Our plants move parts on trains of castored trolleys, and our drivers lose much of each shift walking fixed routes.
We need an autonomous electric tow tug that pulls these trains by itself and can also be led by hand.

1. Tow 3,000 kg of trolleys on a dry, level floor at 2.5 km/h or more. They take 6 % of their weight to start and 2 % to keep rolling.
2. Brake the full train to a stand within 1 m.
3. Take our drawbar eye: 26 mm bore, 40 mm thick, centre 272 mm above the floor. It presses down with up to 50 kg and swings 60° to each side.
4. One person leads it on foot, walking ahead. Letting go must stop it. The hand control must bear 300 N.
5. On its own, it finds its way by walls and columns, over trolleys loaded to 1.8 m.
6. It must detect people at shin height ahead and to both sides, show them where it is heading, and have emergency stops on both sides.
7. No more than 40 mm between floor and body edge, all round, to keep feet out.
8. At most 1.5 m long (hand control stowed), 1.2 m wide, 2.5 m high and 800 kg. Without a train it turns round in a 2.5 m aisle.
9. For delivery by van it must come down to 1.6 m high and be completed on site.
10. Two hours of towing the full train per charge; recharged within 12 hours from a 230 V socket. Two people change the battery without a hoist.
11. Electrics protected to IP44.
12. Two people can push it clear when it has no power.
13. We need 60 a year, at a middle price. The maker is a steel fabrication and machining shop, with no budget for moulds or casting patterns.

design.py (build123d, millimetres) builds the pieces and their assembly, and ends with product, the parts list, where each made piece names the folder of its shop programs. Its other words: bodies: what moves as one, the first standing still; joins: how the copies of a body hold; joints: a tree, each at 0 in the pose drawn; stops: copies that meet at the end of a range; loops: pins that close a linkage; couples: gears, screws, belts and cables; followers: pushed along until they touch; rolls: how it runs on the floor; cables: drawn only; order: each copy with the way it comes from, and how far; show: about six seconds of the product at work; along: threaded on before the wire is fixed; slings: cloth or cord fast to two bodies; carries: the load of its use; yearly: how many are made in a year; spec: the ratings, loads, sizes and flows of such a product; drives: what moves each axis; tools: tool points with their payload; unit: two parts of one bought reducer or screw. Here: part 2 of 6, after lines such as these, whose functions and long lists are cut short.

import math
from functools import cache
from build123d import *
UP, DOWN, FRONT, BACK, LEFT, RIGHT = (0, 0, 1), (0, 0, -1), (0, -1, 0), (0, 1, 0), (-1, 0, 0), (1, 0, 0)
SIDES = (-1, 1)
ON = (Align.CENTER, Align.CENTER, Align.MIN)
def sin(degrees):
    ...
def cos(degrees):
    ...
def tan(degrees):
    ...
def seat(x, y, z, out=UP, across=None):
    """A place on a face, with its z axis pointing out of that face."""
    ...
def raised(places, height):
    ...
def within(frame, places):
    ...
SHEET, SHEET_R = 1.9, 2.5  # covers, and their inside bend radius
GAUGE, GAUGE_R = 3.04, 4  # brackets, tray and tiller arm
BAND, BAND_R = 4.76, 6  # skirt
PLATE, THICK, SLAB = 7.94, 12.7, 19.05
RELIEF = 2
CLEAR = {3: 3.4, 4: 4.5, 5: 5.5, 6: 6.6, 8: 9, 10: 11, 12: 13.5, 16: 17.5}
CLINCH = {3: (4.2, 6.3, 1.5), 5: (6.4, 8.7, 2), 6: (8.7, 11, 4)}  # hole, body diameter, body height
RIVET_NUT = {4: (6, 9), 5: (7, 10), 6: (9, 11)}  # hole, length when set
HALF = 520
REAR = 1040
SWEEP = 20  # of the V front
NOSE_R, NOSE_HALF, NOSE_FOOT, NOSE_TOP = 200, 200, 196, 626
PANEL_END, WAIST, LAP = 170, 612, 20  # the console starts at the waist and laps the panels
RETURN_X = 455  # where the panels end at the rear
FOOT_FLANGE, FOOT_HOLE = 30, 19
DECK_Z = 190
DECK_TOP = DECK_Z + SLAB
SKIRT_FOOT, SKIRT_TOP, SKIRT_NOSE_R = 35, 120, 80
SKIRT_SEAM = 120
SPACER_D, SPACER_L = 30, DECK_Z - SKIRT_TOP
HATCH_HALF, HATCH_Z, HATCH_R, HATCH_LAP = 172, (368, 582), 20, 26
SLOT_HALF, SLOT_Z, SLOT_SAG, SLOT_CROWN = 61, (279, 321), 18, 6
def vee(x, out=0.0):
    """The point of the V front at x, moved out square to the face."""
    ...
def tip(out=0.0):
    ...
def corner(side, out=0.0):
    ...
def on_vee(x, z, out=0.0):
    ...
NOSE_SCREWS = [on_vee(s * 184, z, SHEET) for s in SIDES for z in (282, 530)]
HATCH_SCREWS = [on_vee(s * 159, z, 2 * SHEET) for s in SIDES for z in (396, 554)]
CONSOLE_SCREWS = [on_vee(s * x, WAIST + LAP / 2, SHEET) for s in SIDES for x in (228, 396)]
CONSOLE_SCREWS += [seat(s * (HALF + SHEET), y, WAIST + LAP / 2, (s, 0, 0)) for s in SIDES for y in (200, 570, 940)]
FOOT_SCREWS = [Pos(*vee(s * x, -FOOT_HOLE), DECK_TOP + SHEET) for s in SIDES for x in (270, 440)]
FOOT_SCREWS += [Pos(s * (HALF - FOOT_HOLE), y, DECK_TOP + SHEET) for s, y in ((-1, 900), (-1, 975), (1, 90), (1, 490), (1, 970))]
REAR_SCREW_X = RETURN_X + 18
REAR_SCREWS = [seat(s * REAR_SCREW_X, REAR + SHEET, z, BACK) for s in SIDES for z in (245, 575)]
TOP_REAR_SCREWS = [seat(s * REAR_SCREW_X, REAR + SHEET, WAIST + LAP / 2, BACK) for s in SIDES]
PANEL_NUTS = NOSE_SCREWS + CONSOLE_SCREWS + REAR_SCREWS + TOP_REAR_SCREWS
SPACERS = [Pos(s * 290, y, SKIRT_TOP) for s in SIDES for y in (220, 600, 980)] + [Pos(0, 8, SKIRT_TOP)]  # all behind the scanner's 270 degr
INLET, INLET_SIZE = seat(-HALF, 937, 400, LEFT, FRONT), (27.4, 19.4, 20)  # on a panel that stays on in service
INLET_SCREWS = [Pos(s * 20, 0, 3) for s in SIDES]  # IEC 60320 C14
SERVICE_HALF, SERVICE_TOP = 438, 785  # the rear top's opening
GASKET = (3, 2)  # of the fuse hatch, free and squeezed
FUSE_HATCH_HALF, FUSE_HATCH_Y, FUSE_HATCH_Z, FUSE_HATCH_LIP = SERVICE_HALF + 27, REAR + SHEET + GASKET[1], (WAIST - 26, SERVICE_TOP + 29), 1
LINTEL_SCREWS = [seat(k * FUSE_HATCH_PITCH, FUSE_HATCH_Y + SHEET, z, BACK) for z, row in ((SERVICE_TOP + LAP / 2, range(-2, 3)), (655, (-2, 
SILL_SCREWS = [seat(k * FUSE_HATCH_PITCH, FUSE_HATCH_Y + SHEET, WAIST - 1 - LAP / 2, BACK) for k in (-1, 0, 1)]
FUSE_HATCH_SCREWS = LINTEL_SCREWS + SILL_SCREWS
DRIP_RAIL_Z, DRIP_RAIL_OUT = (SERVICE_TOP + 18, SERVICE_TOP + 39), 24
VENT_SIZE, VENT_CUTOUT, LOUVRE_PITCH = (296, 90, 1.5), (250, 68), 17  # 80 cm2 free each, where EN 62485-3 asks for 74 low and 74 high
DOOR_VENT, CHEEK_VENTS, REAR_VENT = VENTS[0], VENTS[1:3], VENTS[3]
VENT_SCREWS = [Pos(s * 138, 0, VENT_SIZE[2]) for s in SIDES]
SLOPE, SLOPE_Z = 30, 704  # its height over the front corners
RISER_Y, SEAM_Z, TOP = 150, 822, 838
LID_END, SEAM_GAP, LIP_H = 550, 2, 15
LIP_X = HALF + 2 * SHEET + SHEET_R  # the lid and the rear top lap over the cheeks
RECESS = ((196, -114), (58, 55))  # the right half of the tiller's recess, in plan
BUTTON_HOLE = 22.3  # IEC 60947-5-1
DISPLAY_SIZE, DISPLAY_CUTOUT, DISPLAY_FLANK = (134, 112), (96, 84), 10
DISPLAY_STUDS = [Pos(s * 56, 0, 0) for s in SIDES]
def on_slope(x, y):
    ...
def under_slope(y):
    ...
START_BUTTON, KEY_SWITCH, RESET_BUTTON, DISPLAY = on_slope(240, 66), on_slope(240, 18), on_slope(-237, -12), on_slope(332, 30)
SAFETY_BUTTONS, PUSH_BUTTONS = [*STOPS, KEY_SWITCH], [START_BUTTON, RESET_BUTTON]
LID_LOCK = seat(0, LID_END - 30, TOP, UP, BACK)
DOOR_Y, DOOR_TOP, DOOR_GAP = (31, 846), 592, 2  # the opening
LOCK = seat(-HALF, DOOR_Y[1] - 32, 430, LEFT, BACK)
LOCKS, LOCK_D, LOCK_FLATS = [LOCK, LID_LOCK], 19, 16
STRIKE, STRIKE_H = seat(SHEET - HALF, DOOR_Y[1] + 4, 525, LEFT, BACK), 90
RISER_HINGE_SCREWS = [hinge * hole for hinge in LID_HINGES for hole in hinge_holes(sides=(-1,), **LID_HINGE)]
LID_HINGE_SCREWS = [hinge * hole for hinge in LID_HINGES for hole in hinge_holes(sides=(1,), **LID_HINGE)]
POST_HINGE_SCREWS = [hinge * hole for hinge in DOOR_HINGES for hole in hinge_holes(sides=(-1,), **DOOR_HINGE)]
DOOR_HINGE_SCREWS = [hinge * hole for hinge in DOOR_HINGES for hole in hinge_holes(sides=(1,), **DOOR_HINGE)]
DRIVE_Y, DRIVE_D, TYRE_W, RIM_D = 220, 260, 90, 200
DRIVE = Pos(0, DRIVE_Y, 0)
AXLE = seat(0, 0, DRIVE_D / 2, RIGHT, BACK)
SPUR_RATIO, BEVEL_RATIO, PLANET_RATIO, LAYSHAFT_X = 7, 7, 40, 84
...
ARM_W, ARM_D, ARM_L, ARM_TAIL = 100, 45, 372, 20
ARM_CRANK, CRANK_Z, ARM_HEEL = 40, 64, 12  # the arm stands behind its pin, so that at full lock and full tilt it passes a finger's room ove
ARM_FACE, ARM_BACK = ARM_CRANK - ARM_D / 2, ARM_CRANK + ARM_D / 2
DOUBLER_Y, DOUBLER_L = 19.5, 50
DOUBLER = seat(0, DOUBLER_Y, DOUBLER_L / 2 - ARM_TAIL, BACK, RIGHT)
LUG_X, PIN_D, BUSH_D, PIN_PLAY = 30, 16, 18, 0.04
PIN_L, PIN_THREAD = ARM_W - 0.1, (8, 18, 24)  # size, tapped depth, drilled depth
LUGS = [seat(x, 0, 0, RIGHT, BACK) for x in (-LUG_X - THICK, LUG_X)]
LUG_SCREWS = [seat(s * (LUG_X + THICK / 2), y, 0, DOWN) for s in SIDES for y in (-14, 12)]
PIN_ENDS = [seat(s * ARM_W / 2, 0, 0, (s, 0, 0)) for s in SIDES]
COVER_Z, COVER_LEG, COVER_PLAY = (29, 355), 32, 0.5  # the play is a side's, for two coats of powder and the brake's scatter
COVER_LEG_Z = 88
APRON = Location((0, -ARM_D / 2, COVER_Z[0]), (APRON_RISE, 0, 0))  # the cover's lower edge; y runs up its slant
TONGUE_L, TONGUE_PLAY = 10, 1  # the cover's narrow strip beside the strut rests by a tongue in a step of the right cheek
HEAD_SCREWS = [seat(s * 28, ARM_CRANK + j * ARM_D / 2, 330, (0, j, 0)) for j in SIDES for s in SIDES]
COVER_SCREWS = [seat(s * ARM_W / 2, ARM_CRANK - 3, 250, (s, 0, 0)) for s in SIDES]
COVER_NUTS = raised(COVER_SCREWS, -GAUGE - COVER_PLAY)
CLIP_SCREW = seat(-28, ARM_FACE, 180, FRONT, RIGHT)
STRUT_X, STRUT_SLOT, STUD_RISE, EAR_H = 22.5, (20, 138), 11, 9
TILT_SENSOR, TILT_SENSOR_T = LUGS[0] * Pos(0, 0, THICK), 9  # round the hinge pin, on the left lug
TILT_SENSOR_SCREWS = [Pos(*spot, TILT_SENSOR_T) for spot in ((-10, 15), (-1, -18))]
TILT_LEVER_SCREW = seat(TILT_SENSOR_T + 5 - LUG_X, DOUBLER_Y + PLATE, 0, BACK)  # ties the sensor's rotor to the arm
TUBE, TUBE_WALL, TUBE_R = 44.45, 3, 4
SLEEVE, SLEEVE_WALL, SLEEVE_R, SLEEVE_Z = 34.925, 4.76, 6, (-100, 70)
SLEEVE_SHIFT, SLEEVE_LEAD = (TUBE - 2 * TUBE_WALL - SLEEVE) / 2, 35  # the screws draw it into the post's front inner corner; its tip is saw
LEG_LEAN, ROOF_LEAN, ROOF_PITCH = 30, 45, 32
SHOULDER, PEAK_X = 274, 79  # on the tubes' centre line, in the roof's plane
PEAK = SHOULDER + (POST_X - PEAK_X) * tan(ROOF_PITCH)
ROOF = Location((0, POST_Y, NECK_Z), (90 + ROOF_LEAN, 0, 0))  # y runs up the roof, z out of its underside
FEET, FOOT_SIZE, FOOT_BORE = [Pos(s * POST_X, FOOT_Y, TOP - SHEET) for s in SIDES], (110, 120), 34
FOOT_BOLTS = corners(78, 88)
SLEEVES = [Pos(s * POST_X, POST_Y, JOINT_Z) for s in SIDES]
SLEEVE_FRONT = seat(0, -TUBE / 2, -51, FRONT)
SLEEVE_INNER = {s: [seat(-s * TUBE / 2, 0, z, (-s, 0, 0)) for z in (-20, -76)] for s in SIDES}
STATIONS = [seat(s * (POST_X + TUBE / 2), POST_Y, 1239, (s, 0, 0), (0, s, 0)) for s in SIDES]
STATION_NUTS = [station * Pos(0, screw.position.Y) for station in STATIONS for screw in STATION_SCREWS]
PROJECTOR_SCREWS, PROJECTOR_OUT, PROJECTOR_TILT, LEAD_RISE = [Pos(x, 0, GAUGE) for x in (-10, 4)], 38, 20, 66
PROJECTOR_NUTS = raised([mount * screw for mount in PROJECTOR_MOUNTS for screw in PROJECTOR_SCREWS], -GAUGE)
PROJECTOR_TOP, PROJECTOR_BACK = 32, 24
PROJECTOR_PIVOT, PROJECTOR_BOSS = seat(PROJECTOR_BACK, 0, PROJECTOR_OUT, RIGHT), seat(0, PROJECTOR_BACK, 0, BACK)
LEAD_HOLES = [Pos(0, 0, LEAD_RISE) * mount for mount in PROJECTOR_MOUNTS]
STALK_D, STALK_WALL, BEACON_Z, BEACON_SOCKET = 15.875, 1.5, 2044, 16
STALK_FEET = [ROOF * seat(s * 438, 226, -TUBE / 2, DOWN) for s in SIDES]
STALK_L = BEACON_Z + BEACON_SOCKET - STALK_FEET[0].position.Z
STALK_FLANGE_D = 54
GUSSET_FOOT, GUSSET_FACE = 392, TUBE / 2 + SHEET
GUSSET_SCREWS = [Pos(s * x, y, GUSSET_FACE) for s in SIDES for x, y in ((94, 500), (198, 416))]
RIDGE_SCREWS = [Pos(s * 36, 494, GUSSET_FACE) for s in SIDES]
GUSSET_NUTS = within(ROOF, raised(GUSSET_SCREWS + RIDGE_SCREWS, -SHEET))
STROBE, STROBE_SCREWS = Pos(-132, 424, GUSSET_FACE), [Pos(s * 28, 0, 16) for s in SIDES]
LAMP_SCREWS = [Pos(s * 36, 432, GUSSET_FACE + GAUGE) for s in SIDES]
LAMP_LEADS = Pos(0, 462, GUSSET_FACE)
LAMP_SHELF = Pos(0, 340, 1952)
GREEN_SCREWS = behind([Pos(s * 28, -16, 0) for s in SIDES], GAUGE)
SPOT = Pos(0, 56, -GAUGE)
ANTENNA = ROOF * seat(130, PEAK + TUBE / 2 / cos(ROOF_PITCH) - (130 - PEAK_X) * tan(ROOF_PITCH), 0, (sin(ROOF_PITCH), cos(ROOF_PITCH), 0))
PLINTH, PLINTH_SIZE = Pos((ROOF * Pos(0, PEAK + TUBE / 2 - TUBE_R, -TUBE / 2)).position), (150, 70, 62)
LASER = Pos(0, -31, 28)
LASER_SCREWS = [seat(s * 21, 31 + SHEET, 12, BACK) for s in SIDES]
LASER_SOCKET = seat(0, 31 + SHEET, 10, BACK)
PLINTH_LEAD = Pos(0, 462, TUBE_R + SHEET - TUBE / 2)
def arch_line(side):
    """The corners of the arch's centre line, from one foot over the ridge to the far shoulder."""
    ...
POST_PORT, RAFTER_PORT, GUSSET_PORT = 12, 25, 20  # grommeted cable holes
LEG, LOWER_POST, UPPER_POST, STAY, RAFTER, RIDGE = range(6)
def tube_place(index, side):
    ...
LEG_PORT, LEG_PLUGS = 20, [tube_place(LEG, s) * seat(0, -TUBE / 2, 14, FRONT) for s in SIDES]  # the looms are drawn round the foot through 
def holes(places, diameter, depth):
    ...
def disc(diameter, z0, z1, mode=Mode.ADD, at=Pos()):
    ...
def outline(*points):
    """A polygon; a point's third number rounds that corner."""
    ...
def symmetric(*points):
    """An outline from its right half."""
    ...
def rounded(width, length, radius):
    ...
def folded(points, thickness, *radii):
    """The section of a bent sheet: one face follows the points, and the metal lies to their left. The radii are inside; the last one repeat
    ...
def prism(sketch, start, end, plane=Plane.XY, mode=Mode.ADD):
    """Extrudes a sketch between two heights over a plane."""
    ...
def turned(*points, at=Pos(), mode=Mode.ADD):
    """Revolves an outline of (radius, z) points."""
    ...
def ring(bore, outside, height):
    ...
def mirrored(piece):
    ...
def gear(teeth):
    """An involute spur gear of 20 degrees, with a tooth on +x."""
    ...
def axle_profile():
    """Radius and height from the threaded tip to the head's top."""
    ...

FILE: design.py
def make_rear_axle():
    head_d, head_h, flats = AXLE_HEAD
    with BuildPart() as axle:
        turned((0, axle_profile()[0][1]), *axle_profile(), (0, head_h))
        with Locations(*((0, s * (flats + head_d) / 2, 2) for s in SIDES)):
            Box(head_d, head_d, head_h, align=ON, mode=Mode.SUBTRACT)
    return axle.part


def make_hitch_plate():
    with BuildPart() as plate:
        prism(rounded(*HITCH_PLATE, 10), 0, THICK)
        holes(HITCH_BOLTS, CLEAR[12], THICK)
    return plate.part


def make_hitch_jaw():
    with BuildPart() as jaw:
        prism(symmetric((JAW_W / 2, -JAW_REACH), (34, 38, 30)), 0, THICK)
        disc(TOW_PIN_D + 0.5, 0, THICK, Mode.SUBTRACT)
    return jaw.part


def tow_pin_profile():
    """Radius and height from the knob's top to the tip."""
    knob, pin = TOW_KNOB_D / 2, TOW_PIN_D / 2
    return [(knob - 3, TOW_KNOB_H), (knob, TOW_KNOB_H - 3), (knob, 34), (10, 34), (10, 8), (knob, 8), (knob, 0), (pin, 0), (pin, 12 - TOW_PIN_L), (pin - 5, -TOW_PIN_L)]


def make_tow_pin():
    with BuildPart() as pin:
        turned((0, TOW_KNOB_H), *tow_pin_profile(), (0, -TOW_PIN_L))
        holes([LINCH_PIN], 6.2, TOW_PIN_D)
    return pin.part


def make_ballast_plate():
    with BuildPart() as plate:
        prism(rounded(*BALLAST_SIZE, 20), 0, SLAB)
        prism(rounded(110, 36, 17), 0, SLAB, mode=Mode.SUBTRACT)  # sling slot
        holes(raised(BALLAST_BOLTS, SLAB), 20, SLAB)
    return plate.part


# ================================================================ skirt
def make_skirt_front():
    with BuildPart() as band:
        prism(folded([(-HALF, SKIRT_SEAM), corner(-1), tip(), corner(1), (HALF, SKIRT_SEAM)], BAND, BAND_R, SKIRT_NOSE_R, BAND_R), SKIRT_FOOT, SKIRT_TOP)
    return band.part


def make_skirt_side():
    height = SKIRT_TOP - SKIRT_FOOT
    with BuildPart() as band:
        prism(folded([(HALF, SKIRT_SEAM), (HALF, REAR), (0, REAR)], BAND, BAND_R), -height / 2, height / 2)
    return band.part


def make_skirt_plate():
    foot = SKIRT_TOP - GAUGE
    with BuildPart() as plate:
        prism(symmetric((*tip(-BAND), SKIRT_NOSE_R), (*corner(1, -BAND), BAND_R), (HALF - BAND, REAR - BAND, BAND_R)), foot, SKIRT_TOP)
        disc(330, foot, SKIRT_TOP, Mode.SUBTRACT, DRIVE)
        for side in SIDES:  # wheel openings
            prism(Pos(side * (WHEEL_X + 10), WHEEL_Y - 3) * rounded(140, 214, 10), foot, SKIRT_TOP, mode=Mode.SUBTRACT)
        holes(SPACERS, CLEAR[12], GAUGE)
    return plate.part


def make_skirt_spacer():
    with BuildPart() as spacer:
        disc(SPACER_D, 0, SPACER_L)
        chamfer(spacer.edges().filter_by(GeomType.CIRCLE), 1)
        disc(CLEAR[12], 0, SPACER_L, Mode.SUBTRACT)
    return spacer.part


# ================================================================ battery bay and brackets
def make_bay_cheek():  # carries the front slide
    with BuildPart() as cheek:
        prism(outline((-WALL_OUT, DECK_TOP), (-WALL_OUT, BAY_CHEEK_TOP), (BAY_X, BAY_CHEEK_TOP, 10), (BAY_X, DECK_TOP)), -BAY_Y[0], PLATE - BAY_Y[0], Plane.XZ)
        holes(BAY_SCREWS, CLEAR[6], PLATE)
    return cheek.part


def make_bay_wall():  # carries the rear slide and the plug, and parts the battery from the electrics
    step, top = BAY_X + 22, DOOR_TOP + 8
    with BuildPart() as wall:
        prism(outline((-WALL_OUT, DECK_TOP), (-WALL_OUT, top), (step, top, 10), (step, BAY_CHEEK_TOP, 10), (BAY_X, BAY_CHEEK_TOP, 10), (BAY_X, DECK_TOP)), -BAY_Y[1] - PLATE, -BAY_Y[1], Plane.XZ)
        holes(BAY_SCREWS, CLEAR[6], PLATE)
        holes(within(BATTERY_PLUG, PLUG_SCREWS), 6, 40)
    return wall.part


def make_battery_tray():
    width, length = TRAY_SIZE
    setback = GAUGE + GAUGE_R
    with BuildPart() as tray:
        for plane, span, run, height in ((Plane.XZ, width, length, TRAY_H), (Plane.YZ, length, width, TRAY_END_H)):
            section = folded([(-span / 2, height), (-span / 2, 0), (span / 2, 0), (span / 2, height)], GAUGE, GAUGE_R)
            prism(section, setback + RELIEF - run / 2, run / 2 - setback - RELIEF, plane)
        holes(TRAY_NUTS, WELD_NUT_PILOT, GAUGE)
        holes(TRAY_SCREWS, 5, SLIDE_WEBS[1] + GAUGE)
    return tray.part


def make_battery_strap():
    end, top = STRAP_SCREWS[1].position.Y, BLOCK[2] + 2 * GAUGE
    with BuildPart() as strap:
        prism(folded([(end, TRAY_END_H - 33), (end, top), (-end, top), (-end, TRAY_END_H - 33)], GAUGE, GAUGE_R), -20, 20, Plane.YZ)
        prism(Pos(0, STRAP_SCREWS[0].position.Z) * rounded(CLEAR[6], 12, 3), -end, end, Plane.XZ, Mode.SUBTRACT)  # set down on the blocks
    return strap.part


def make_tray_keeper():  # welded to the tray; a pin through it and the deck holds the battery in
    with BuildPart() as keeper:
        prism(folded([(-34, 0), (0, 0), (0, 60)], GAUGE, GAUGE_R), -40, 40, Plane.XZ)
        holes([KEEPER_PIN], KEEPER_HOLE, GAUGE)
    return keeper.part


def make_bow_handle():  # two on the battery tray and one on the lid
    half = HANDLE_SPAN / 2
    with BuildPart() as handle:
        with BuildLine(Plane.XZ):
            FilletPolyline((-half, 0), (-half, HANDLE_H), (half, HANDLE_H), (half, 0), radius=HANDLE_R)
        with BuildSketch(), Locations((-half, 0)):
            Circle(HANDLE_D / 2)
        sweep()
    return handle.part


def make_scanner_bracket():
    foot = DECK_TOP - SCANNER.position.Z
    with BuildPart() as bracket:
        prism(folded([(SCANNER_BACK, 190), (SCANNER_BACK, foot), (SCANNER_BACK + 46, foot)], GAUGE, GAUGE_R), -78, 78, Plane.YZ)
        holes(SCANNER_SCREWS, CLEAR[6], GAUGE)
        holes(BRACKET_SCREWS, CLEAR[8], GAUGE)
    return bracket.part


def make_right_scanner_arm():  # screwed up under the deck; its web stands in the corner scanner's blind quarter, and its flange is the scanner's roof
    scanner = CORNER_SCANNERS[1]
    back, y = scanner.position.X - CORNER_SIZE[0] / 2, scanner.position.Y
    with BuildPart() as arm:
        prism(folded([(back + 20, DECK_Z), (back - BAND, DECK_Z), (back - BAND, scanner.position.Z + 2)], BAND, BAND_R), -y - 37, 37 - y, Plane.XZ)
        prism(Pos(back + 45, y - 20) * rounded(74, 136, 10), DECK_Z - BAND, DECK_Z)
        holes(within(scanner, CORNER_SCREWS), CLEAR[5], BAND)
        holes([scanner * CORNER_SOCKET * Pos(0, 0, BAND)], 18, BAND)
        holes(SCANNER_ARM_SCREWS, CLEAR[8], BAND)
    return arm.part


def make_left_scanner_arm():
    return mirrored(make_right_scanner_arm())


def make_electrical_plate():
    with BuildPart() as plate:
        prism(rounded(*GEAR_PLATE, 10), -GEAR_PLATE_T, 0)
        holes(GEAR_PLATE_SCREWS, CLEAR[8], GEAR_PLATE_T)
        holes(UNIT_SCREWS, 4, UNIT_FLANGE + GEAR_PLATE_T)
        holes(within(BOARD, BOARD_HOLES), 3, PILLAR_H + GEAR_PLATE_T)
    return plate.part


def make_lamp_board():
    with BuildPart() as board:
        Box(*BOARD_SIZE, BOARD_T, align=ON)
        holes(raised(BOARD_HOLES, BOARD_T), 3.2, BOARD_T)
    return board.part


# ================================================================ yellow covers
def foot_flange(start, end):
    """Folds a flange inward on to the deck, between two points of a right-hand panel's outer face."""
    start, end = Vector(*start, DECK_TOP), Vector(*end, DECK_TOP)
    plane, length = Plane(start, x_dir=Vector(UP).cross(end - start), z_dir=end - start), (end - start).length
    notch = SHEET_R + 2 * SHEET
    prism(outline((-1, 0), (SHEET + 1, 0), (SHEET + 1, notch), (-1, notch)), -RELIEF, length + RELIEF, plane, Mode.SUBTRACT)
    prism(folded([(0, 2 * notch), (0, 0), (FOOT_FLANGE, 0)], SHEET, SHEET_R), 0, length, plane)


def body_panel(flange_from):
    with BuildPart() as panel:
        prism(folded([vee(PANEL_END), corner(1), (HALF, REAR), (RETURN_X, REAR)], SHEET, SHEET_R), DECK_TOP, WAIST + LAP)
        with Locations(on_vee(PANEL_END, WAIST + LAP)):  # passes under the nose top
            Box(84, 20, 10, mode=Mode.SUBTRACT)
        foot_flange(vee(235), vee(475))
        foot_flange((HALF, flange_from), (HALF, REAR - 50))
        holes(PANEL_NUTS, CLINCH[6][0], 3 * SHEET)
    return panel.part


def make_right_panel():
    with BuildPart() as panel:
        add(body_panel(50))
        holes(FOOT_SCREWS, CLEAR[6], SHEET)
    return panel.part


def make_left_panel():
    with BuildPart() as panel:
        mirror(body_panel(DOOR_Y[1] + 40), Plane.YZ)
        prism(outline((DOOR_Y[0], DECK_Z), (DOOR_Y[1], DECK_Z), (DOOR_Y[1], DOOR_TOP, 2), (DOOR_Y[0], DOOR_TOP, 2)), -HALF - 1, -HALF + 5, Plane.YZ, Mode.SUBTRACT)
        holes(FOOT_SCREWS, CLEAR[6], SHEET)
        holes(POST_HINGE_SCREWS, CLINCH[5][0], 8)
        prism(rounded(28, 20, 2), -SHEET, 0, Plane(INLET), Mode.SUBTRACT)
        holes(within(INLET, INLET_SCREWS), CLINCH[3][0], 6)
    return panel.part


def lock_barrel(play=0.0):
    with BuildSketch() as shape:
        Circle((LOCK_D + play) / 2)
        Rectangle(2 * LOCK_D, LOCK_FLATS + play, mode=Mode.INTERSECT)
    return shape.sketch


def vent_opening(place):
    prism(rounded(*VENT_CUTOUT, 4), -SHEET, 0, Plane(place), Mode.SUBTRACT)
    holes(within(place, VENT_SCREWS), CLINCH[5][0], VENT_SIZE[2] + SHEET)


def make_battery_door():
    top, foot, flange = DOOR_TOP - DOOR_GAP, DECK_TOP + DOOR_GAP, 15 - HALF
    with BuildPart() as door:
        prism(folded([(flange, top), (-HALF, top), (-HALF, foot), (flange, foot)], SHEET, SHEET_R), DOOR_GAP - DOOR_Y[1], -DOOR_GAP - DOOR_Y[0], Plane.XZ)
        holes(DOOR_HINGE_SCREWS, CLINCH[5][0], 8)
        vent_opening(DOOR_VENT)
        prism(lock_barrel(0.2), -SHEET, 0, Plane(LOCK), Mode.SUBTRACT)
    return door.part


def make_door_strike():  # spot-welded behind the opening's rear edge
    with BuildPart() as strike:
        prism(folded([(20, 0), (-22, 0), (-22, -30)], SHEET, SHEET_R), -STRIKE_H / 2, STRIKE_H / 2, Plane.XZ)
    return strike.part


def nose_band(half, out, thickness):
    return folded([vee(-half, out), tip(out), vee(half, out)], thickness, NOSE_R + out - thickness)


def nose_patch(half, heights, out, thickness, radius):
    """A round-cornered patch that follows the nose."""
    with BuildPart() as patch:
        prism(nose_band(half, out, thickness), *heights)
        fillet(patch.edges().filter_by(lambda edge: abs(edge.length - thickness) < 0.01), radius)
    return patch.part


def make_nose_cover():
    centre = tip()[1] + NOSE_R / cos(SWEEP)
    with BuildPart() as nose:
        prism(nose_band(NOSE_HALF, SHEET, SHEET), NOSE_FOOT, NOSE_TOP - SHEET)
        with Locations(*(on_vee(s * NOSE_HALF, NOSE_FOOT) for s in SIDES)):
            Box(2 * (NOSE_HALF - PANEL_END) / cos(SWEEP), 2 * (DECK_TOP - NOSE_FOOT), 10, mode=Mode.SUBTRACT)
        add(nose_patch(HATCH_HALF - HATCH_LAP, (HATCH_Z[0] + 14, HATCH_Z[1] - 14), 5, 10, 12), mode=Mode.SUBTRACT)
        for scale_up in (0.9, 1.1):  # the scanner's window, square to the rolled sheet
            with BuildSketch(Plane.XZ.offset(scale_up * math.sqrt(NOSE_R ** 2 - SLOT_HALF ** 2) - centre)):
                with BuildLine():
                    half = SLOT_HALF * scale_up
                    for side in SIDES:
                        Line((side * half, SLOT_Z[0]), (side * half, SLOT_Z[1]))
                    ThreePointArc((-half, SLOT_Z[1]), (0, SLOT_Z[1] + SLOT_CROWN), (half, SLOT_Z[1]))
                    ThreePointArc((-half, SLOT_Z[0]), (0, SLOT_Z[0] - SLOT_SAG), (half, SLOT_Z[0]))
                make_face()
        loft(mode=Mode.SUBTRACT)
        holes(NOSE_SCREWS, CLEAR[6], 2 * SHEET)
        holes(HATCH_SCREWS, CLINCH[6][0], 3 * SHEET)
    return nose.part


def make_nose_top():
    (front_x, front_y), (back_x, back_y) = RECESS
    with BuildPart() as top:
        prism(symmetric((*tip(SHEET), NOSE_R + SHEET), vee(NOSE_HALF, SHEET), (front_x + 4, front_y + 8), (back_x + 4, back_y + 8)), NOSE_TOP - SHEET, NOSE_TOP)
        disc(NOSE_HOLE, -10, 0, Mode.SUBTRACT, TABLE)
    return top.part


def make_nose_hatch():
    with BuildPart() as hatch:
        add(nose_patch(HATCH_HALF, HATCH_Z, 2 * SHEET, SHEET, HATCH_R))
        holes(HATCH_SCREWS, CLEAR[6], 2 * SHEET)
    return hatch.part


def make_rear_cover():
    half, notch_x, notch_z = REAR_SCREW_X + 17, HITCH_PLATE[0] / 2 + 2, HITCH_Z + HITCH_PLATE[1] / 2 + 2
    with BuildPart() as cover:
        prism(symmetric((notch_x, notch_z, 12), (notch_x, DECK_Z + 4, 3), (half, DECK_Z + 4, 10), (half, WAIST - 1, 10)), -REAR - SHEET, -REAR, Plane.XZ)
        holes(REAR_SCREWS, CLEAR[6], SHEET)
        holes(SILL_SCREWS, CLINCH[6][0], GASKET[1] + 2 * SHEET)
        vent_opening(REAR_VENT)
    return cover.part


# ================================================================ black console: TIG-welded sheet
def make_console_slope():
    edge = HALF + SHEET
    plan = [(edge + 10, -300), (edge + 10, corner(1, SHEET)[1] + 10 * tan(SWEEP)), vee(NOSE_HALF, SHEET), RECESS[0], (*RECESS[1], SHEET_R)]
    with BuildPart() as slope:
        prism(folded([(RISER_Y, SEAM_Z - SEAM_GAP / 2), (RISER_Y, SLOPE_Z + RISER_Y * tan(SLOPE)), (-140, SLOPE_Z - 140 * tan(SLOPE))], SHEET, SHEET_R), -edge, edge, Plane.YZ)
        prism(symmetric(*((x, (y - SHEET * sin(SLOPE)) / cos(SLOPE), *radius) for x, y, *radius in plan)), -5, 5, Plane(on_slope(0, 0)), Mode.SUBTRACT)
        holes(SAFETY_BUTTONS + PUSH_BUTTONS, BUTTON_HOLE, 5)
        prism(rounded(*DISPLAY_CUTOUT, 5), -5, 0, Plane(DISPLAY), Mode.SUBTRACT)
        holes(within(DISPLAY, DISPLAY_STUDS), CLEAR[4], 5)
        holes(RISER_HINGE_SCREWS, CLINCH[3][0], 4)
    return slope.part


def make_right_cheek():
    setback = (SHEET_R + SHEET) * tan((90 - SWEEP) / 2)
    start, bend = Vector(vee(NOSE_HALF + 0.5, SHEET)), Vector(corner(1, SHEET))
    facet, knuckle_z, side_y = (bend - start).length - setback, under_slope(bend.Y - setback * sin(SWEEP)), bend.Y + setback + RELIEF
    riser = RISER_Y + SHEET
    with BuildPart() as cheek:
        prism(folded([vee(NOSE_HALF + 0.5, SHEET), corner(1, SHEET), (HALF + SHEET, REAR)], SHEET, SHEET_R), WAIST, knuckle_z)
        prism(outline((-1, knuckle_z), (-1, under_slope(start.Y - sin(SWEEP))), (facet, knuckle_z)), -5, 5, Plane(on_vee(NOSE_HALF + 0.5, 0)), Mode.SUBTRACT)
        prism(outline((side_y, WAIST), (REAR, WAIST), (REAR, TOP - SHEET, SHEET_R), (riser, TOP - SHEET, SHEET_R), (riser, under_slope(riser), SHEET_R + SHEET),
                      (side_y, under_slope(side_y))), HALF, HALF + SHEET, Plane.YZ)
        holes(CONSOLE_SCREWS, CLEAR[6], 2 * SHEET)
        vent_opening(CHEEK_VENTS[1])
    return cheek.part


def make_left_cheek():
    return mirrored(make_right_cheek())


def make_console_recess():
    front, back = (Vector(point) for point in RECESS)
    way = (back - front).normalized()
    facet = (back - front).length - SHEET_R * tan(way.get_angle(Vector(LEFT)) / 2)
    knuckle_z = under_slope(front.Y + facet * way.Y)
    with BuildPart() as recess:
        prism(folded([(0, back.Y), RECESS[1], RECESS[0]], SHEET, SHEET_R), NOSE_TOP, knuckle_z)
        prism(outline((-1, knuckle_z), (-1, under_slope(front.Y - way.Y)), (facet, knuckle_z)), -5, 5, Plane(front, x_dir=way, z_dir=way.cross(Vector(UP))), Mode.SUBTRACT)
        mirror(about=Plane.YZ)
    return recess.part


def lipped_top(start, end):
    """The flat top between two places along y, with a lip down each side."""
    prism(folded([(LIP_X, TOP - LIP_H), (LIP_X, TOP), (-LIP_X, TOP), (-LIP_X, TOP - LIP_H)], SHEET, SHEET_R), -end, -start, Plane.XZ)


def make_top_lid():
    with BuildPart() as lid:
        prism(folded([(LID_END, TOP), (RISER_Y, TOP), (RISER_Y, SEAM_Z + SEAM_GAP / 2)], SHEET, SHEET_R), -HALF - SHEET, HALF + SHEET, Plane.YZ)
        lipped_top(RISER_Y + SHEET + SHEET_R + RELIEF, LID_END)
        prism(lock_barrel(0.2), -SHEET, 0, Plane(LID_LOCK), Mode.SUBTRACT)
        holes(LID_HINGE_SCREWS, CLINCH[3][0], 4)
    return lid.part


def make_rear_top():
    with BuildPart() as top:
        prism(folded([(REAR + SHEET, WAIST), (REAR + SHEET, TOP), (LID_END + SEAM_GAP, TOP)], SHEET, SHEET_R), -HALF - SHEET, HALF + SHEET, Plane.YZ)
        lipped_top(LID_END + SEAM_GAP, REAR - SHEET_R - RELIEF)
        prism(symmetric((SERVICE_HALF, WAIST), (SERVICE_HALF, SERVICE_TOP, 10)), -REAR - SHEET, -REAR, Plane.XZ, Mode.SUBTRACT)
        holes(TOP_SCREWS + TOP_REAR_SCREWS, CLEAR[6], SHEET)
        holes(LINTEL_SCREWS, CLINCH[6][0], GASKET[1] + 2 * SHEET)
        for foot in FEET:
            prism(foot_outline(1), 0, SHEET, Plane(foot), Mode.SUBTRACT)
    return top.part


def make_fuse_hatch():  # opens the upper row of the electrics; its folded edges stiffen it, the upper under the drip rail, the lower over the rear cover
    (foot, top), y, lip = FUSE_HATCH_Z, FUSE_HATCH_Y, FUSE_HATCH_LIP
    with BuildPart() as hatch:
        prism(folded([(y + lip, top), (y, top), (y, foot), (y + lip * sin(60), foot - lip * cos(60))], SHEET, SHEET_R), -FUSE_HATCH_HALF, FUSE_HATCH_HALF, Plane.YZ)
        fillet(hatch.edges().filter_by(lambda edge: abs(edge.length - SHEET) < 0.01 and edge.center().Y > y + lip / 2), 3)
        holes(FUSE_HATCH_SCREWS, CLEAR[6], SHEET)
    return hatch.part


def make_drip_rail():  # seam-welded to the rear top: it leads the roof's run-off over the fuse hatch's upper edge
    (foot, top), root, half = DRIP_RAIL_Z, REAR + SHEET, FUSE_HATCH_HALF + LAP
    with BuildPart() as rail:
        prism(folded([(root + DRIP_RAIL_OUT, foot), (root + DRIP_RAIL_OUT, top), (root, top)], SHEET, SHEET_R), -half, half, Plane.YZ)
        fillet(rail.edges().filter_by(Axis.Y).group_by(Axis.Z)[0], 5)
    return rail.part


# ================================================================ tiller
def make_spindle_housing():
    flange_r, flange_h, seat_r, body_r, lip_r = HOUSING_FLANGE[0] / 2, HOUSING_FLANGE[1], BEARING[1] / 2, HOUSING_D / 2, HOUSING_LIP / 2
    with BuildPart() as housing:
        turned((seat_r + 0.4, NECK_H), (NECK_D / 2 - 1, NECK_H), (NECK_D / 2, NECK_H - 1), (NECK_D / 2, 0), (flange_r - 1, 0), (flange_r, -1), (flange_r, -flange_h), (body_r, -flange_h),
               (body_r, 1 - HOUSING_L), (body_r - 1, -HOUSING_L), (lip_r, -HOUSING_L), (lip_r, -SEAT_L), (seat_r, -SEAT_L), (seat_r, NECK_H - 1))
        disc(BORE_GROOVE[0], 0, BORE_GROOVE[1], Mode.SUBTRACT)
        holes(HOUSING_SCREWS, CLEAR[6], flange_h)
        holes(within(Pos(0, 0, -HOUSING_L), ANGLE_SCREWS), 4, ANGLE_SENSOR_L + 13)
    return housing.part


def make_bearing_spacer():  # between the outer rings
    return ring(HOUSING_LIP, BEARING[1] - 0.2, BEARING_GAP)


def make_inner_spacer():  # between the inner rings
    bore_r, outside_r = (diameter / 2 for diameter in INNER_SPACER)
    with BuildPart() as spacer:
        turned((bore_r, 0), (outside_r, 0), (outside_r, BEARING_GAP), (bore_r + SPACER_LEAD, BEARING_GAP), (bore_r, BEARING_GAP - SPACER_LEAD))
    return spacer.part

def make_spindle():  # hollow for the tiller's cables
    (flange_d, flange_h), (shoulder_d, shoulder_l), shaft_r, bore_r = SPINDLE_FLANGE, SPINDLE_SHOULDER, JOURNAL / 2, SPINDLE_BORE / 2
    groove_r, groove_foot = CLIP_GROOVE[0] / 2, CLIP_Z - CLIP_GROOVE[1]
    with BuildPart() as spindle:
        turned((bore_r, 0), (flange_d / 2, 0), (flange_d / 2, -flange_h), (shoulder_d / 2, -flange_h), (shoulder_d / 2, SEAL_LEAD[1] - shoulder_l),
               (shoulder_d / 2 - SEAL_LEAD[0], -shoulder_l), (shaft_r, -shoulder_l), (shaft_r, CLIP_Z),
               (groove_r, CLIP_Z), (groove_r, groove_foot), (shaft_r, groove_foot), (shaft_r, 1 - SPINDLE_L), (shaft_r - 1, -SPINDLE_L), (bore_r, -SPINDLE_L))
        with Locations(*SPINDLE_SCREWS):
            CounterSinkHole(CLEAR[5] / 2, 5.6, flange_h, 90)
    return spindle.part


def make_turntable():
    with BuildPart() as table:
        disc(TABLE_D, 0, PLATE)
        disc(26, 0, PLATE, Mode.SUBTRACT)  # cable way
        holes(SPINDLE_SCREWS, 5, 20)
        holes([Pos(0, -LIMIT_R, PLATE)], round(LIMIT_PIN[0]), PLATE)
        turned((0, 0), (DIMPLE_DEPTH * tan(DIMPLE_ANGLE / 2), 0), (0, DIMPLE_DEPTH), at=Pos(0, LIMIT_R), mode=Mode.SUBTRACT)  # for the centre detent's ball
        with Locations(*LUG_SCREWS):
            CounterSinkHole(CLEAR[6] / 2, 6.72, counter_sink_angle=90)
    return table.part


def make_limit_pin():
    with BuildPart() as pin:
        disc(LIMIT_PIN[0], 0, LIMIT_PIN[1])
    return pin.part


def make_hinge_lug():
    """The arm's doubler lands on its back when upright, and on its top at full tilt."""
    def on_top(ahead):
        return DOUBLER_Y * cos(TILT_RANGE) - ahead * sin(TILT_RANGE), DOUBLER_Y * sin(TILT_RANGE) + ahead * cos(TILT_RANGE)

    crown = DOUBLER_Y - 0.6
    with BuildPart() as lug:
        with BuildSketch():
            with BuildLine():
                arc = CenterArc((0, 0), crown, 0, TILT_RANGE)
                Polyline(arc @ 1, on_top(10), on_top(22), (-22, -PIN_H), (DOUBLER_Y, -PIN_H), (DOUBLER_Y, -10), arc @ 0)
            make_face()
            Circle(BUSH_D / 2, mode=Mode.SUBTRACT)
        extrude(amount=THICK)
        holes(within((ARM * LUGS[1]).inverse() * TABLE, LUG_SCREWS[2:]), 6, PLATE + 13)
        holes(raised(TILT_SENSOR_SCREWS, THICK), 3, TILT_SENSOR_T + THICK)
    return lug.part


def make_hinge_pin():
    with BuildPart() as pin:
        Cylinder((PIN_D - PIN_PLAY) / 2, PIN_L)
        chamfer(pin.edges().filter_by(GeomType.CIRCLE), 0.5)
        holes([seat(0, 0, s * PIN_L / 2, (0, 0, s)) for s in SIDES], PIN_THREAD[0], PIN_THREAD[2])
    return pin.part


def make_strut_ear():
    with BuildPart() as ear:
        prism(symmetric((7.5, -EAR_H), (7.5, 7.5, 7)), 0, PLATE)
        disc(6.2, 0, PLATE, Mode.SUBTRACT)
    return ear.part


def make_tiller_arm():
    half, toe, tail = ARM_W / 2, -ARM_D / 2, DOUBLER_Y + PLATE + 5
    with BuildPart() as arm:
        prism(folded([(half, toe), (half, ARM_BACK), (-half, ARM_BACK), (-half, toe)], GAUGE, GAUGE_R), -ARM_TAIL, ARM_L)
        prism(outline((toe, -ARM_TAIL, ARM_TAIL), (tail, -ARM_TAIL, 3), (ARM_BACK - 12, ARM_HEEL, 3), (ARM_BACK + 1, ARM_HEEL), (ARM_BACK + 1, ARM_L), (ARM_FACE, ARM_L),
                      (ARM_FACE, CRANK_Z, 4), (toe, COVER_Z[0], 4)), -ARM_W, ARM_W, Plane.YZ, Mode.INTERSECT)  # the cranked foot
        with Locations(APRON * Pos(half, 0)):  # step for the cover's tongue
            Box(3 * GAUGE, 2 * (TONGUE_L + TONGUE_PLAY), 2 * SHEET, mode=Mode.SUBTRACT)
        holes(PIN_ENDS, PIN_D, GAUGE)
        holes(HEAD_SCREWS + COVER_SCREWS, CLEAR[6], GAUGE)
    return arm.part


def make_arm_doubler():  # a second web, welded between the cheeks of the arm's foot; it lands on the lugs
    with BuildPart() as doubler:
        prism(rounded(ARM_W - 2 * GAUGE, DOUBLER_L, 2), 0, PLATE)
        holes([DOUBLER.inverse() * TILT_LEVER_SCREW], CLEAR[4], PLATE)
    return doubler.part


def make_arm_cover():  # below its crease it leans out over the hinge
    half, leg = ARM_W / 2 - GAUGE - COVER_PLAY, ARM_FACE + COVER_LEG
    with BuildPart() as cover:
        prism(folded([(-half, leg), (-half, ARM_FACE), (half, ARM_FACE), (half, leg)], SHEET, SHEET_R), COVER_LEG_Z, COVER_Z[1])
        prism(folded([(ARM_FACE, COVER_LEG_Z), (ARM_FACE, CRANK_Z), (-ARM_D / 2, COVER_Z[0])], SHEET, SHEET_R), -half, half, Plane.YZ)
        prism(Pos(half, TONGUE_L / 2) * rounded(2 * (GAUGE + COVER_PLAY), TONGUE_L, 1.5), -SHEET, 0, Plane(APRON))  # tongue, flush with the cheek
        for side in SIDES:  # bend reliefs
            prism(Pos(side * half, COVER_LEG_Z - RELIEF / 2) * rounded(2 * (SHEET_R + SHEET + RELIEF), RELIEF, 0.9), -leg, 0, Plane.XZ, Mode.SUBTRACT)
        prism(Pos(STRUT_X, 0) * rounded(STRUT_SLOT[0], 2 * STRUT_SLOT[1], 2), -ARM_CRANK, ARM_D, Plane.XZ, Mode.SUBTRACT)
        holes(HEAD_SCREWS, CLEAR[6], SHEET)
        holes([CLIP_SCREW], CLEAR[5], SHEET)
        holes(COVER_NUTS, RIVET_NUT[6][0], SHEET)
    return cover.part


# ================================================================ arch: mitred square tube, MIG-welded
def box_tube(size, wall, radius, start, end):
    prism(rounded(size, size, radius), start, end)
    prism(rounded(size - 2 * wall, size - 2 * wall, radius - wall), start, end, mode=Mode.SUBTRACT)


def arch_tube(index, side, *drilled):
    """One tube of the arch along z, mitred to its neighbours. drilled: (places on the tug, diameter), through one wall."""
    local = tube_place(index, side).inverse()
    line = [(local * Pos(point)).position for point in arch_line(side)]
    ways = [(b - a).normalized() for a, b in zip(line, line[1:])]
    with BuildPart() as tube:
        box_tube(TUBE, TUBE_WALL, TUBE_R, -TUBE, line[index + 1].Z + TUBE)
        split(bisect_by=Plane(line[index], z_dir=ways[index - 1] + ways[index] if index else Plane(local).z_dir), keep=Keep.TOP)
        split(bisect_by=Plane(line[index + 1], z_dir=ways[index] + ways[index + 1]), keep=Keep.BOTTOM)
        for places, diameter in drilled:
            holes(within(local, places), diameter, TUBE_WALL + 0.5)
    return tube.part


def lower_post(side):
    k = SIDES.index(side)
    return arch_tube(LOWER_POST, side, (within(SLEEVES[k], [SLEEVE_FRONT, *SLEEVE_INNER[side]]), CLEAR[6]), (STATION_NUTS, RIVET_NUT[4][0]), ([STATIONS[k]], 16))


def upper_post(side):
    k = SIDES.index(side)
    plug_welds = [SLEEVES[k] * seat(-side * TUBE / 2, 0, z, (-side, 0, 0)) for z in (20, 52)]
    return arch_tube(UPPER_POST, side, (PROJECTOR_NUTS, RIVET_NUT[4][0]), ([LEAD_HOLES[k]], POST_PORT), (plug_welds, 12))


def make_arch_leg():
    return arch_tube(LEG, 1, (LEG_PLUGS[1:], LEG_PORT))


def make_left_lower_post():
    return lower_post(-1)


def make_right_lower_post():
    return lower_post(1)


def make_left_upper_post():
    return upper_post(-1)


def make_right_upper_post():
    return upper_post(1)


def make_left_shoulder():
    return arch_tube(STAY, -1, (STALK_FEET[:1], 12))


def make_right_shoulder():
    return arch_tube(STAY, 1, (STALK_FEET[1:], 12))


def rafter_edge(y, inward=TUBE / 2):
    """The point at height y, in the roof's plane, of a line that far inside the right rafter's centre line."""
    return PEAK_X + (PEAK - y) / tan(ROOF_PITCH) - inward / sin(ROOF_PITCH), y


def rafter_port(side):
    """Where the cables leave a rafter for the gusset box."""
    x, y = rafter_edge(452)
    return ROOF * seat(side * x, y, 0, (-side * sin(ROOF_PITCH), -cos(ROOF_PITCH), 0))


def rafter(side, *more):
    return arch_tube(RAFTER, side, (GUSSET_NUTS, RIVET_NUT[5][0]), ([rafter_port(side)], RAFTER_PORT), *more)


def make_left_rafter():
    return rafter(-1)


def make_right_rafter():
    return rafter(1, ([ANTENNA], 12))


def make_ridge():
    return arch_tube(RIDGE, 1, (GUSSET_NUTS, RIVET_NUT[5][0]))


def make_post_sleeve():  # both of its bearing faces have all three threads, so it fits either post
    heights = [screw.position.Z for screw in (SLEEVE_FRONT, *SLEEVE_INNER[1])]
    with BuildPart() as sleeve:
        box_tube(SLEEVE, SLEEVE_WALL, SLEEVE_R, SLEEVE_Z[0] - SLEEVE, SLEEVE_Z[1])
        split(bisect_by=Plane((0, 0, SLEEVE_Z[0]), z_dir=(tan(SLEEVE_LEAD), -tan(SLEEVE_LEAD), 1)), keep=Keep.TOP)
        holes([seat(-SLEEVE_SHIFT, -SLEEVE / 2, z, FRONT) for z in heights] + [seat(SLEEVE / 2, SLEEVE_SHIFT, z, RIGHT) for z in heights], 6, SLEEVE_WALL)
    return sleeve.part


def foot_outline(margin=0):
    return rounded(FOOT_SIZE[0] + 2 * margin, FOOT_SIZE[1] + 2 * margin, 12 + margin)


def make_arch_foot():
    with BuildPart() as foot:
        prism(foot_outline(), -THICK, 0)
        disc(FOOT_BORE, -THICK, 0, Mode.SUBTRACT)
        holes(FOOT_BOLTS, CLEAR[10], THICK)
    return foot.part


def make_gusset_box():
    knee = GUSSET_FOOT + SHEET + SHEET_R + 0.5
    half, top = rafter_edge(knee)[0], PEAK - TUBE / 2
    with BuildPart() as box:
        prism(folded([(GUSSET_FOOT, TUBE / 2), (GUSSET_FOOT, TUBE_R - TUBE / 2), (top, TUBE_R - TUBE / 2)], SHEET, SHEET_R), -half, half, Plane.YZ)
        prism(symmetric((half, GUSSET_FOOT - 1), (half, knee), rafter_edge(top)), -TUBE, TUBE, mode=Mode.INTERSECT)
        holes([PLINTH_LEAD], GUSSET_PORT, SHEET)
    return box.part


def make_gusset_cover():
    with BuildPart() as cover:
        prism(symmetric((*rafter_edge(GUSSET_FOOT, -16), 2), (*rafter_edge(PEAK + 16, -16), 5)), TUBE / 2, GUSSET_FACE)
        holes(GUSSET_SCREWS + RIDGE_SCREWS, CLEAR[5], SHEET)
        holes(within(STROBE, STROBE_SCREWS), CLINCH[3][0], 20)
        holes([STROBE, LAMP_LEADS], GUSSET_PORT, SHEET)
        holes(LAMP_SCREWS, CLINCH[5][0], GAUGE + SHEET)
    return cover.part


def make_laser_plinth():
    width, depth, height = PLINTH_SIZE
    setback = SHEET + SHEET_R + RELIEF
    with BuildPart() as plinth:
        prism(folded([(-width / 2, depth), (-width / 2, 0), (width / 2, 0), (width / 2, depth)], SHEET, SHEET_R), 0, height - setback)
        prism(folded([(depth, height), (0, height), (0, 0)], SHEET, SHEET_R), setback - width / 2, width / 2 - setback, Plane.YZ)
        for x in (-width / 2, width / 2 - SHEET):  # wings down to the leaning roof
            prism(outline((setback, -setback / tan(ROOF_LEAN)), (depth, -depth / tan(ROOF_LEAN)), (depth, height, 3), (setback, height, 3)), x, x + SHEET, Plane.YZ)
        holes(within(LASER, LASER_SCREWS), CLEAR[4], SHEET)
        holes([LASER * LASER_SOCKET], 16, SHEET)
    return plinth.part


def make_lamp_bracket():
    local = LAMP_SHELF.inverse() * ROOF
    top, knee = ((local * Pos(0, y, GUSSET_FACE)).position for y in (446, 404))
    with BuildPart() as bracket:
        prism(folded([(-40, -GAUGE), (knee.Y, -GAUGE), (knee.Y, knee.Z), (top.Y, top.Z)], GAUGE, GAUGE_R), -48, 48, Plane.YZ)
        holes(within(local, LAMP_SCREWS), CLEAR[5], GAUGE + 1)
        holes(GREEN_SCREWS, CLEAR[4], GAUGE)
        holes(raised([SPOT], GAUGE), CLEAR[8], GAUGE)
    return bracket.part


def make_projector_bracket():
    with BuildPart() as bracket:
        prism(folded([(-18, 0), (PROJECTOR_BACK, 0), (PROJECTOR_BACK, PROJECTOR_OUT + 10)], GAUGE, GAUGE_R), -10, 10, Plane.XZ)
        holes(PROJECTOR_SCREWS, CLEAR[4], GAUGE)
        holes([PROJECTOR_PIVOT], CLEAR[6], GAUGE)
    return bracket.part


def make_beacon_stalk():
    with BuildPart() as stalk:
        disc(STALK_D, -STALK_D, STALK_L)
        disc(STALK_D - 2 * STALK_WALL, -STALK_D, STALK_L, Mode.SUBTRACT)
        split(bisect_by=Plane((0, 0, 0), z_dir=Plane(ROOF).z_dir), keep=Keep.BOTTOM)
    return stalk.part


def make_stalk_flange():  # the beacon stands on it
    return ring(STALK_D + 0.3, STALK_FLANGE_D, GAUGE)


# ================================================================ steering gears
def make_ring_gear():
    with BuildPart() as wheel:
        prism(gear(RING_TEETH), 0, SLAB)
        disc(SPIGOT_D, 0, SLAB, Mode.SUBTRACT)
        holes(raised(INNER_BOLTS + CASE_BOLTS, SLAB), CLEAR[10], SLAB)
        disc(DOWEL_HOLE, 0, SLAB, Mode.SUBTRACT, CASE_DOWEL)
    return wheel.part


def make_steering_pinion():
    with BuildPart() as pinion:
        prism(gear(PINION_TEETH), 0, PINION_W)
        turned((0, 0), (PINION_BORE / 2, 0), (PINION_BORE / 2, PINION_W - 0.5), (PINION_BORE / 2 + 0.5, PINION_W), (0, PINION_W), mode=Mode.SUBTRACT)
        Box(KEYWAY, KEY, PINION_W, align=(Align.MIN, Align.CENTER, Align.MIN), mode=Mode.SUBTRACT)
    return pinion.part


def make_stop_ring():  # its finger meets the steering stops and marks straight ahead
    with BuildPart() as stop:
        disc(MOTOR_FLANGE_D + 6, 0, PLATE)
        prism(symmetric((FINGER_W / 2, -FINGER_R, 2), (FINGER_W / 2, 0)), 0, PLATE)
        disc(MOTOR_D + 0.5, 0, PLATE, Mode.SUBTRACT)
        disc(DOWEL_HOLE, 0, PLATE, Mode.SUBTRACT, MOTOR_DOWEL)
        holes(raised(INNER_BOLTS, PLATE), CLEAR[10], PLATE)
    return stop.part


def make_lead_bracket():  # turns with the motor and holds its leads on the steering axis, so that their terminals stay still
    (width, height), pad, clamp = PAD_SIZE, MOTOR_PAD.position, DRIVE_CLAMP.position
    knee = clamp.Z - CLAMP_L / 2 - 13
    with BuildPart() as bracket:
        prism(folded([(pad.X, pad.Z + 2 - height / 2), (pad.X, knee - (clamp.X - pad.X) * tan(30)), (clamp.X, knee), (clamp.X, clamp.Z + CLAMP_L / 2)], BAND, BAND_R), -width / 2, width / 2, Plane.XZ)
        holes(PAD_SCREWS, CLEAR[6], BAND)
        holes(within(DRIVE_CLAMP, CLAMP_SCREWS), 6, CLAMP_H + BAND)
    return bracket.part


# ================================================================ bought: traction gearbox, wheel, motor, brake and encoder
def spur_case(input_r, wheel_r):
    lean = math.degrees(math.asin((wheel_r - input_r) / LAYSHAFT_X))
    with BuildSketch() as shape:
        Circle(input_r)
        with Locations((LAYSHAFT_X, 0)):
            Circle(wheel_r)
        add(outline(*((x - radius * sin(lean), side * radius * cos(lean)) for x, radius, side in ((0, input_r, -1), (LAYSHAFT_X, wheel_r, -1), (LAYSHAFT_X, wheel_r, 1), (0, input_r, 1)))))
    return shape.sketch


def make_gearbox_case():
    seat_r = (INPUT_BEARING[1] + INPUT_PLAY) / 2
    with BuildPart() as case:
        prism(spur_case(40, 84), 266, GUARD_Z)
        fillet(case.edges().group_by(Axis.Z)[0], 6)
        disc(244, GUARD_Z - 7, GUARD_Z)
        holes(raised(GUARD_SCREWS, GUARD_Z), 5, SHEET + 7)
        disc(MOTOR_FLANGE_D, GUARD_Z, GEAR_Z)
        disc(SPIGOT_D - 0.1, GEAR_Z, SPIGOT_TOP)
        chamfer(case.edges().group_by(Axis.Z)[-1], 1)
        prism(symmetric((80, 50, 79), (80, 150), (62, 272)), 50, 118, Plane.YZ)
        turned((0, 14), (48, 14), (66, 50), (50, 118), (44, 128), (0, 128), at=AXLE)
        for y in (-28, 28):  # ribs
            prism(outline((117, 120), (126, 120), (156, 272), (117, 272)), y - 4, y + 4, Plane.XZ)
        prism(spur_case(22, 77), 274, 298, mode=Mode.SUBTRACT)
        turned((0, 274), (seat_r, 274), (seat_r, SPIGOT_TOP - 2), (seat_r + 1, SPIGOT_TOP), (0, SPIGOT_TOP), mode=Mode.SUBTRACT)  # the input bearing's seat and its lead-in
        disc(52, 180, 275, Mode.SUBTRACT, LAYSHAFT)
        turned((0, 14), (34, 14), (34, 54), (70, 54), (70, 100), (34, 100), (34, 121), (0, 121), at=AXLE, mode=Mode.SUBTRACT)
        holes(raised(INNER_BOLTS + CASE_BOLTS, GEAR_Z), 10, 21)
        holes(raised([CASE_DOWEL], GEAR_Z), DOWEL[0], DOWEL_SEAT)
        for z in (70, 215):  # drain plug and filler with breather
            with BuildSketch(Plane.YZ.offset(118)):
                with Locations((0, z)):
                    RegularPolygon(8.5, 6, major_radius=False)
            extrude(amount=7)
    return case.part


def make_input_pinion():  # drawn at its pitch circle; the ends of its teeth are chamfered to slide into mesh
    journal_r, bore_r, collar_r, collar_z = INPUT_BEARING[0] / 2, (MOTOR_SHAFT_D - INPUT_PRESS) / 2, 12, INPUT_BEARING_Z - 4
    with BuildPart() as pinion:
        turned((0, 276), (9.4, 276), (10.4, 277), (10.4, 296), (journal_r, 296), (journal_r, collar_z), (collar_r, collar_z), (collar_r, INPUT_BEARING_Z), (journal_r, INPUT_BEARING_Z),
               (journal_r, 347), (journal_r - 0.5, 348), (bore_r + 1, 348), (bore_r, 347), (bore_r, MOTOR_SHAFT_Z), (0, MOTOR_SHAFT_Z))
        prism(outline((5, MOTOR_SHAFT_Z), (7.5, MOTOR_SHAFT_Z), (7.5, 347), (5, 343)), -5, 5, Plane.XZ)  # driving flat
    return pinion.part


def make_layshaft():  # spur wheel and bevel pinion, drawn at their pitch surfaces
    with BuildPart() as shaft:
        turned((0, 174), (6.2, 174), (9, 194), (12.5, 202), (12.5, 277), (73.4, 277), (73.4, 295), (0, 295))
    return shaft.part


def make_wheel_hub():  # with its crown wheel
    with BuildPart() as hub:
        turned((0, -10), (29, -10), (29.9, -9), (29.9, 0), (58, 0), (58, 13), (20, 13), (20, 60), (64, 60), (64, 74.7), (44, 77.5), (44, 72), (20, 72), (20, 119), (0, 119))
        holes(raised(WHEEL_BOLTS, -12), 12, 13)
    return hub.part


def make_hub_seal():  # radial lip seal 40 x 68 x 8 to DIN 3760, drawn free
    with BuildPart() as seal:
        turned((22, 0), (34.15, 0), (34.15, 8), (32, 8), (32, 2), (24, 2), (22.5, 7), (20.5, 7), (19.5, 5.5))
    return seal.part


def make_drive_rim():
    half, rim = TYRE_W / 2, RIM_D / 2
    with BuildPart() as centre:
        turned((30, -12), (rim - 8, -12, 6), (rim - 6, -half), (rim, -half), (rim, half), (rim - 6, half), (rim - 8, 0, 6), (30, 0))
        holes(WHEEL_BOLTS, CLEAR[12], 12)
    return centre.part


def make_drive_tyre():
    with BuildPart() as tyre:
        turned((RIM_D / 2, -TYRE_W / 2), (DRIVE_D / 2, 5 - TYRE_W / 2, 8), (DRIVE_D / 2, TYRE_W / 2 - 5, 8), (RIM_D / 2, TYRE_W / 2))
    return tyre.part


def make_slewing_inner():  # its row of balls is one ring
    with BuildPart() as inner:
        add(ring(SPIGOT_D, RACE_D - 1, RING_H))
        chamfer(inner.edges().filter_by(GeomType.CIRCLE).group_by(SortBy.RADIUS)[0], 1)
        with Locations((0, 0, (RING_H + RING_STEP) / 2)):
            Torus(RACE_D / 2, 7)
        holes(raised(INNER_BOLTS + CASE_BOLTS, RING_H), CLEAR[10], RING_H)
        holes(raised(CASE_BOLTS, RING_H), 18, CASE_BOLT_SINK)
        holes(raised([CASE_DOWEL], RING_H), DOWEL_HOLE, RING_H)
        holes(raised([MOTOR_DOWEL], RING_H), DOWEL[0], DOWEL_SEAT)
    return inner.part


def make_slewing_outer():
    top = RING_H + RING_STEP
    with BuildPart() as outer:
        disc(RING_D, RING_STEP, top)
        disc(RING_PILOT - 0.1, top, top + 4)
        chamfer(outer.edges().group_by(Axis.Z)[-1], 1)
        disc(RACE_D + 1, 0, top + 4, Mode.SUBTRACT)
        with Locations((0, 0, top / 2)):
            Torus(RACE_D / 2, 7.1, mode=Mode.SUBTRACT)
        holes(raised(OUTER_BOLTS, top), 10, RING_H)
    return outer.part


def socket(place, diameter=12):
    """A keyed socket with its plug in it."""
    disc(diameter, -1, SOCKET_H, at=place)


def make_traction_stator():
    body, flange = MOTOR_D / 2, MOTOR_FLANGE_D / 2
    with BuildPart() as stator:
        turned((12, -6), (SPIGOT_D / 2 - 1, -6), (SPIGOT_D / 2 - 0.05, -5), (SPIGOT_D / 2 - 0.05, 0), (flange, 0), (flange, MOTOR_FLANGE), (body, MOTOR_FLANGE), (body, MOTOR_L, 3), (12, MOTOR_L),
               (12, 186), (20, 186), (20, 172), (62, 172), (62, 150), (46, 150), (46, 45), (62, 45), (62, 22), (20, 22), (20, 6), (12, 6))
        with Locations(MOTOR_PAD):
            Box(*PAD_SIZE, 10, align=ON, mode=Mode.SUBTRACT)
        holes(PAD_SCREWS, 6, BAND + 14)
        holes(raised(BRAKE_SCREWS, MOTOR_L - BRAKE_L), 5, 12)
        holes(raised(INNER_BOLTS, MOTOR_FLANGE), CLEAR[10], MOTOR_FLANGE)
        disc(DOWEL_HOLE, 0, MOTOR_FLANGE, Mode.SUBTRACT, MOTOR_DOWEL)
        socket(THERMISTOR_SOCKET, 8)
        for terminal in MOTOR_TERMINALS:
            socket(terminal, 14)
    return stator.part
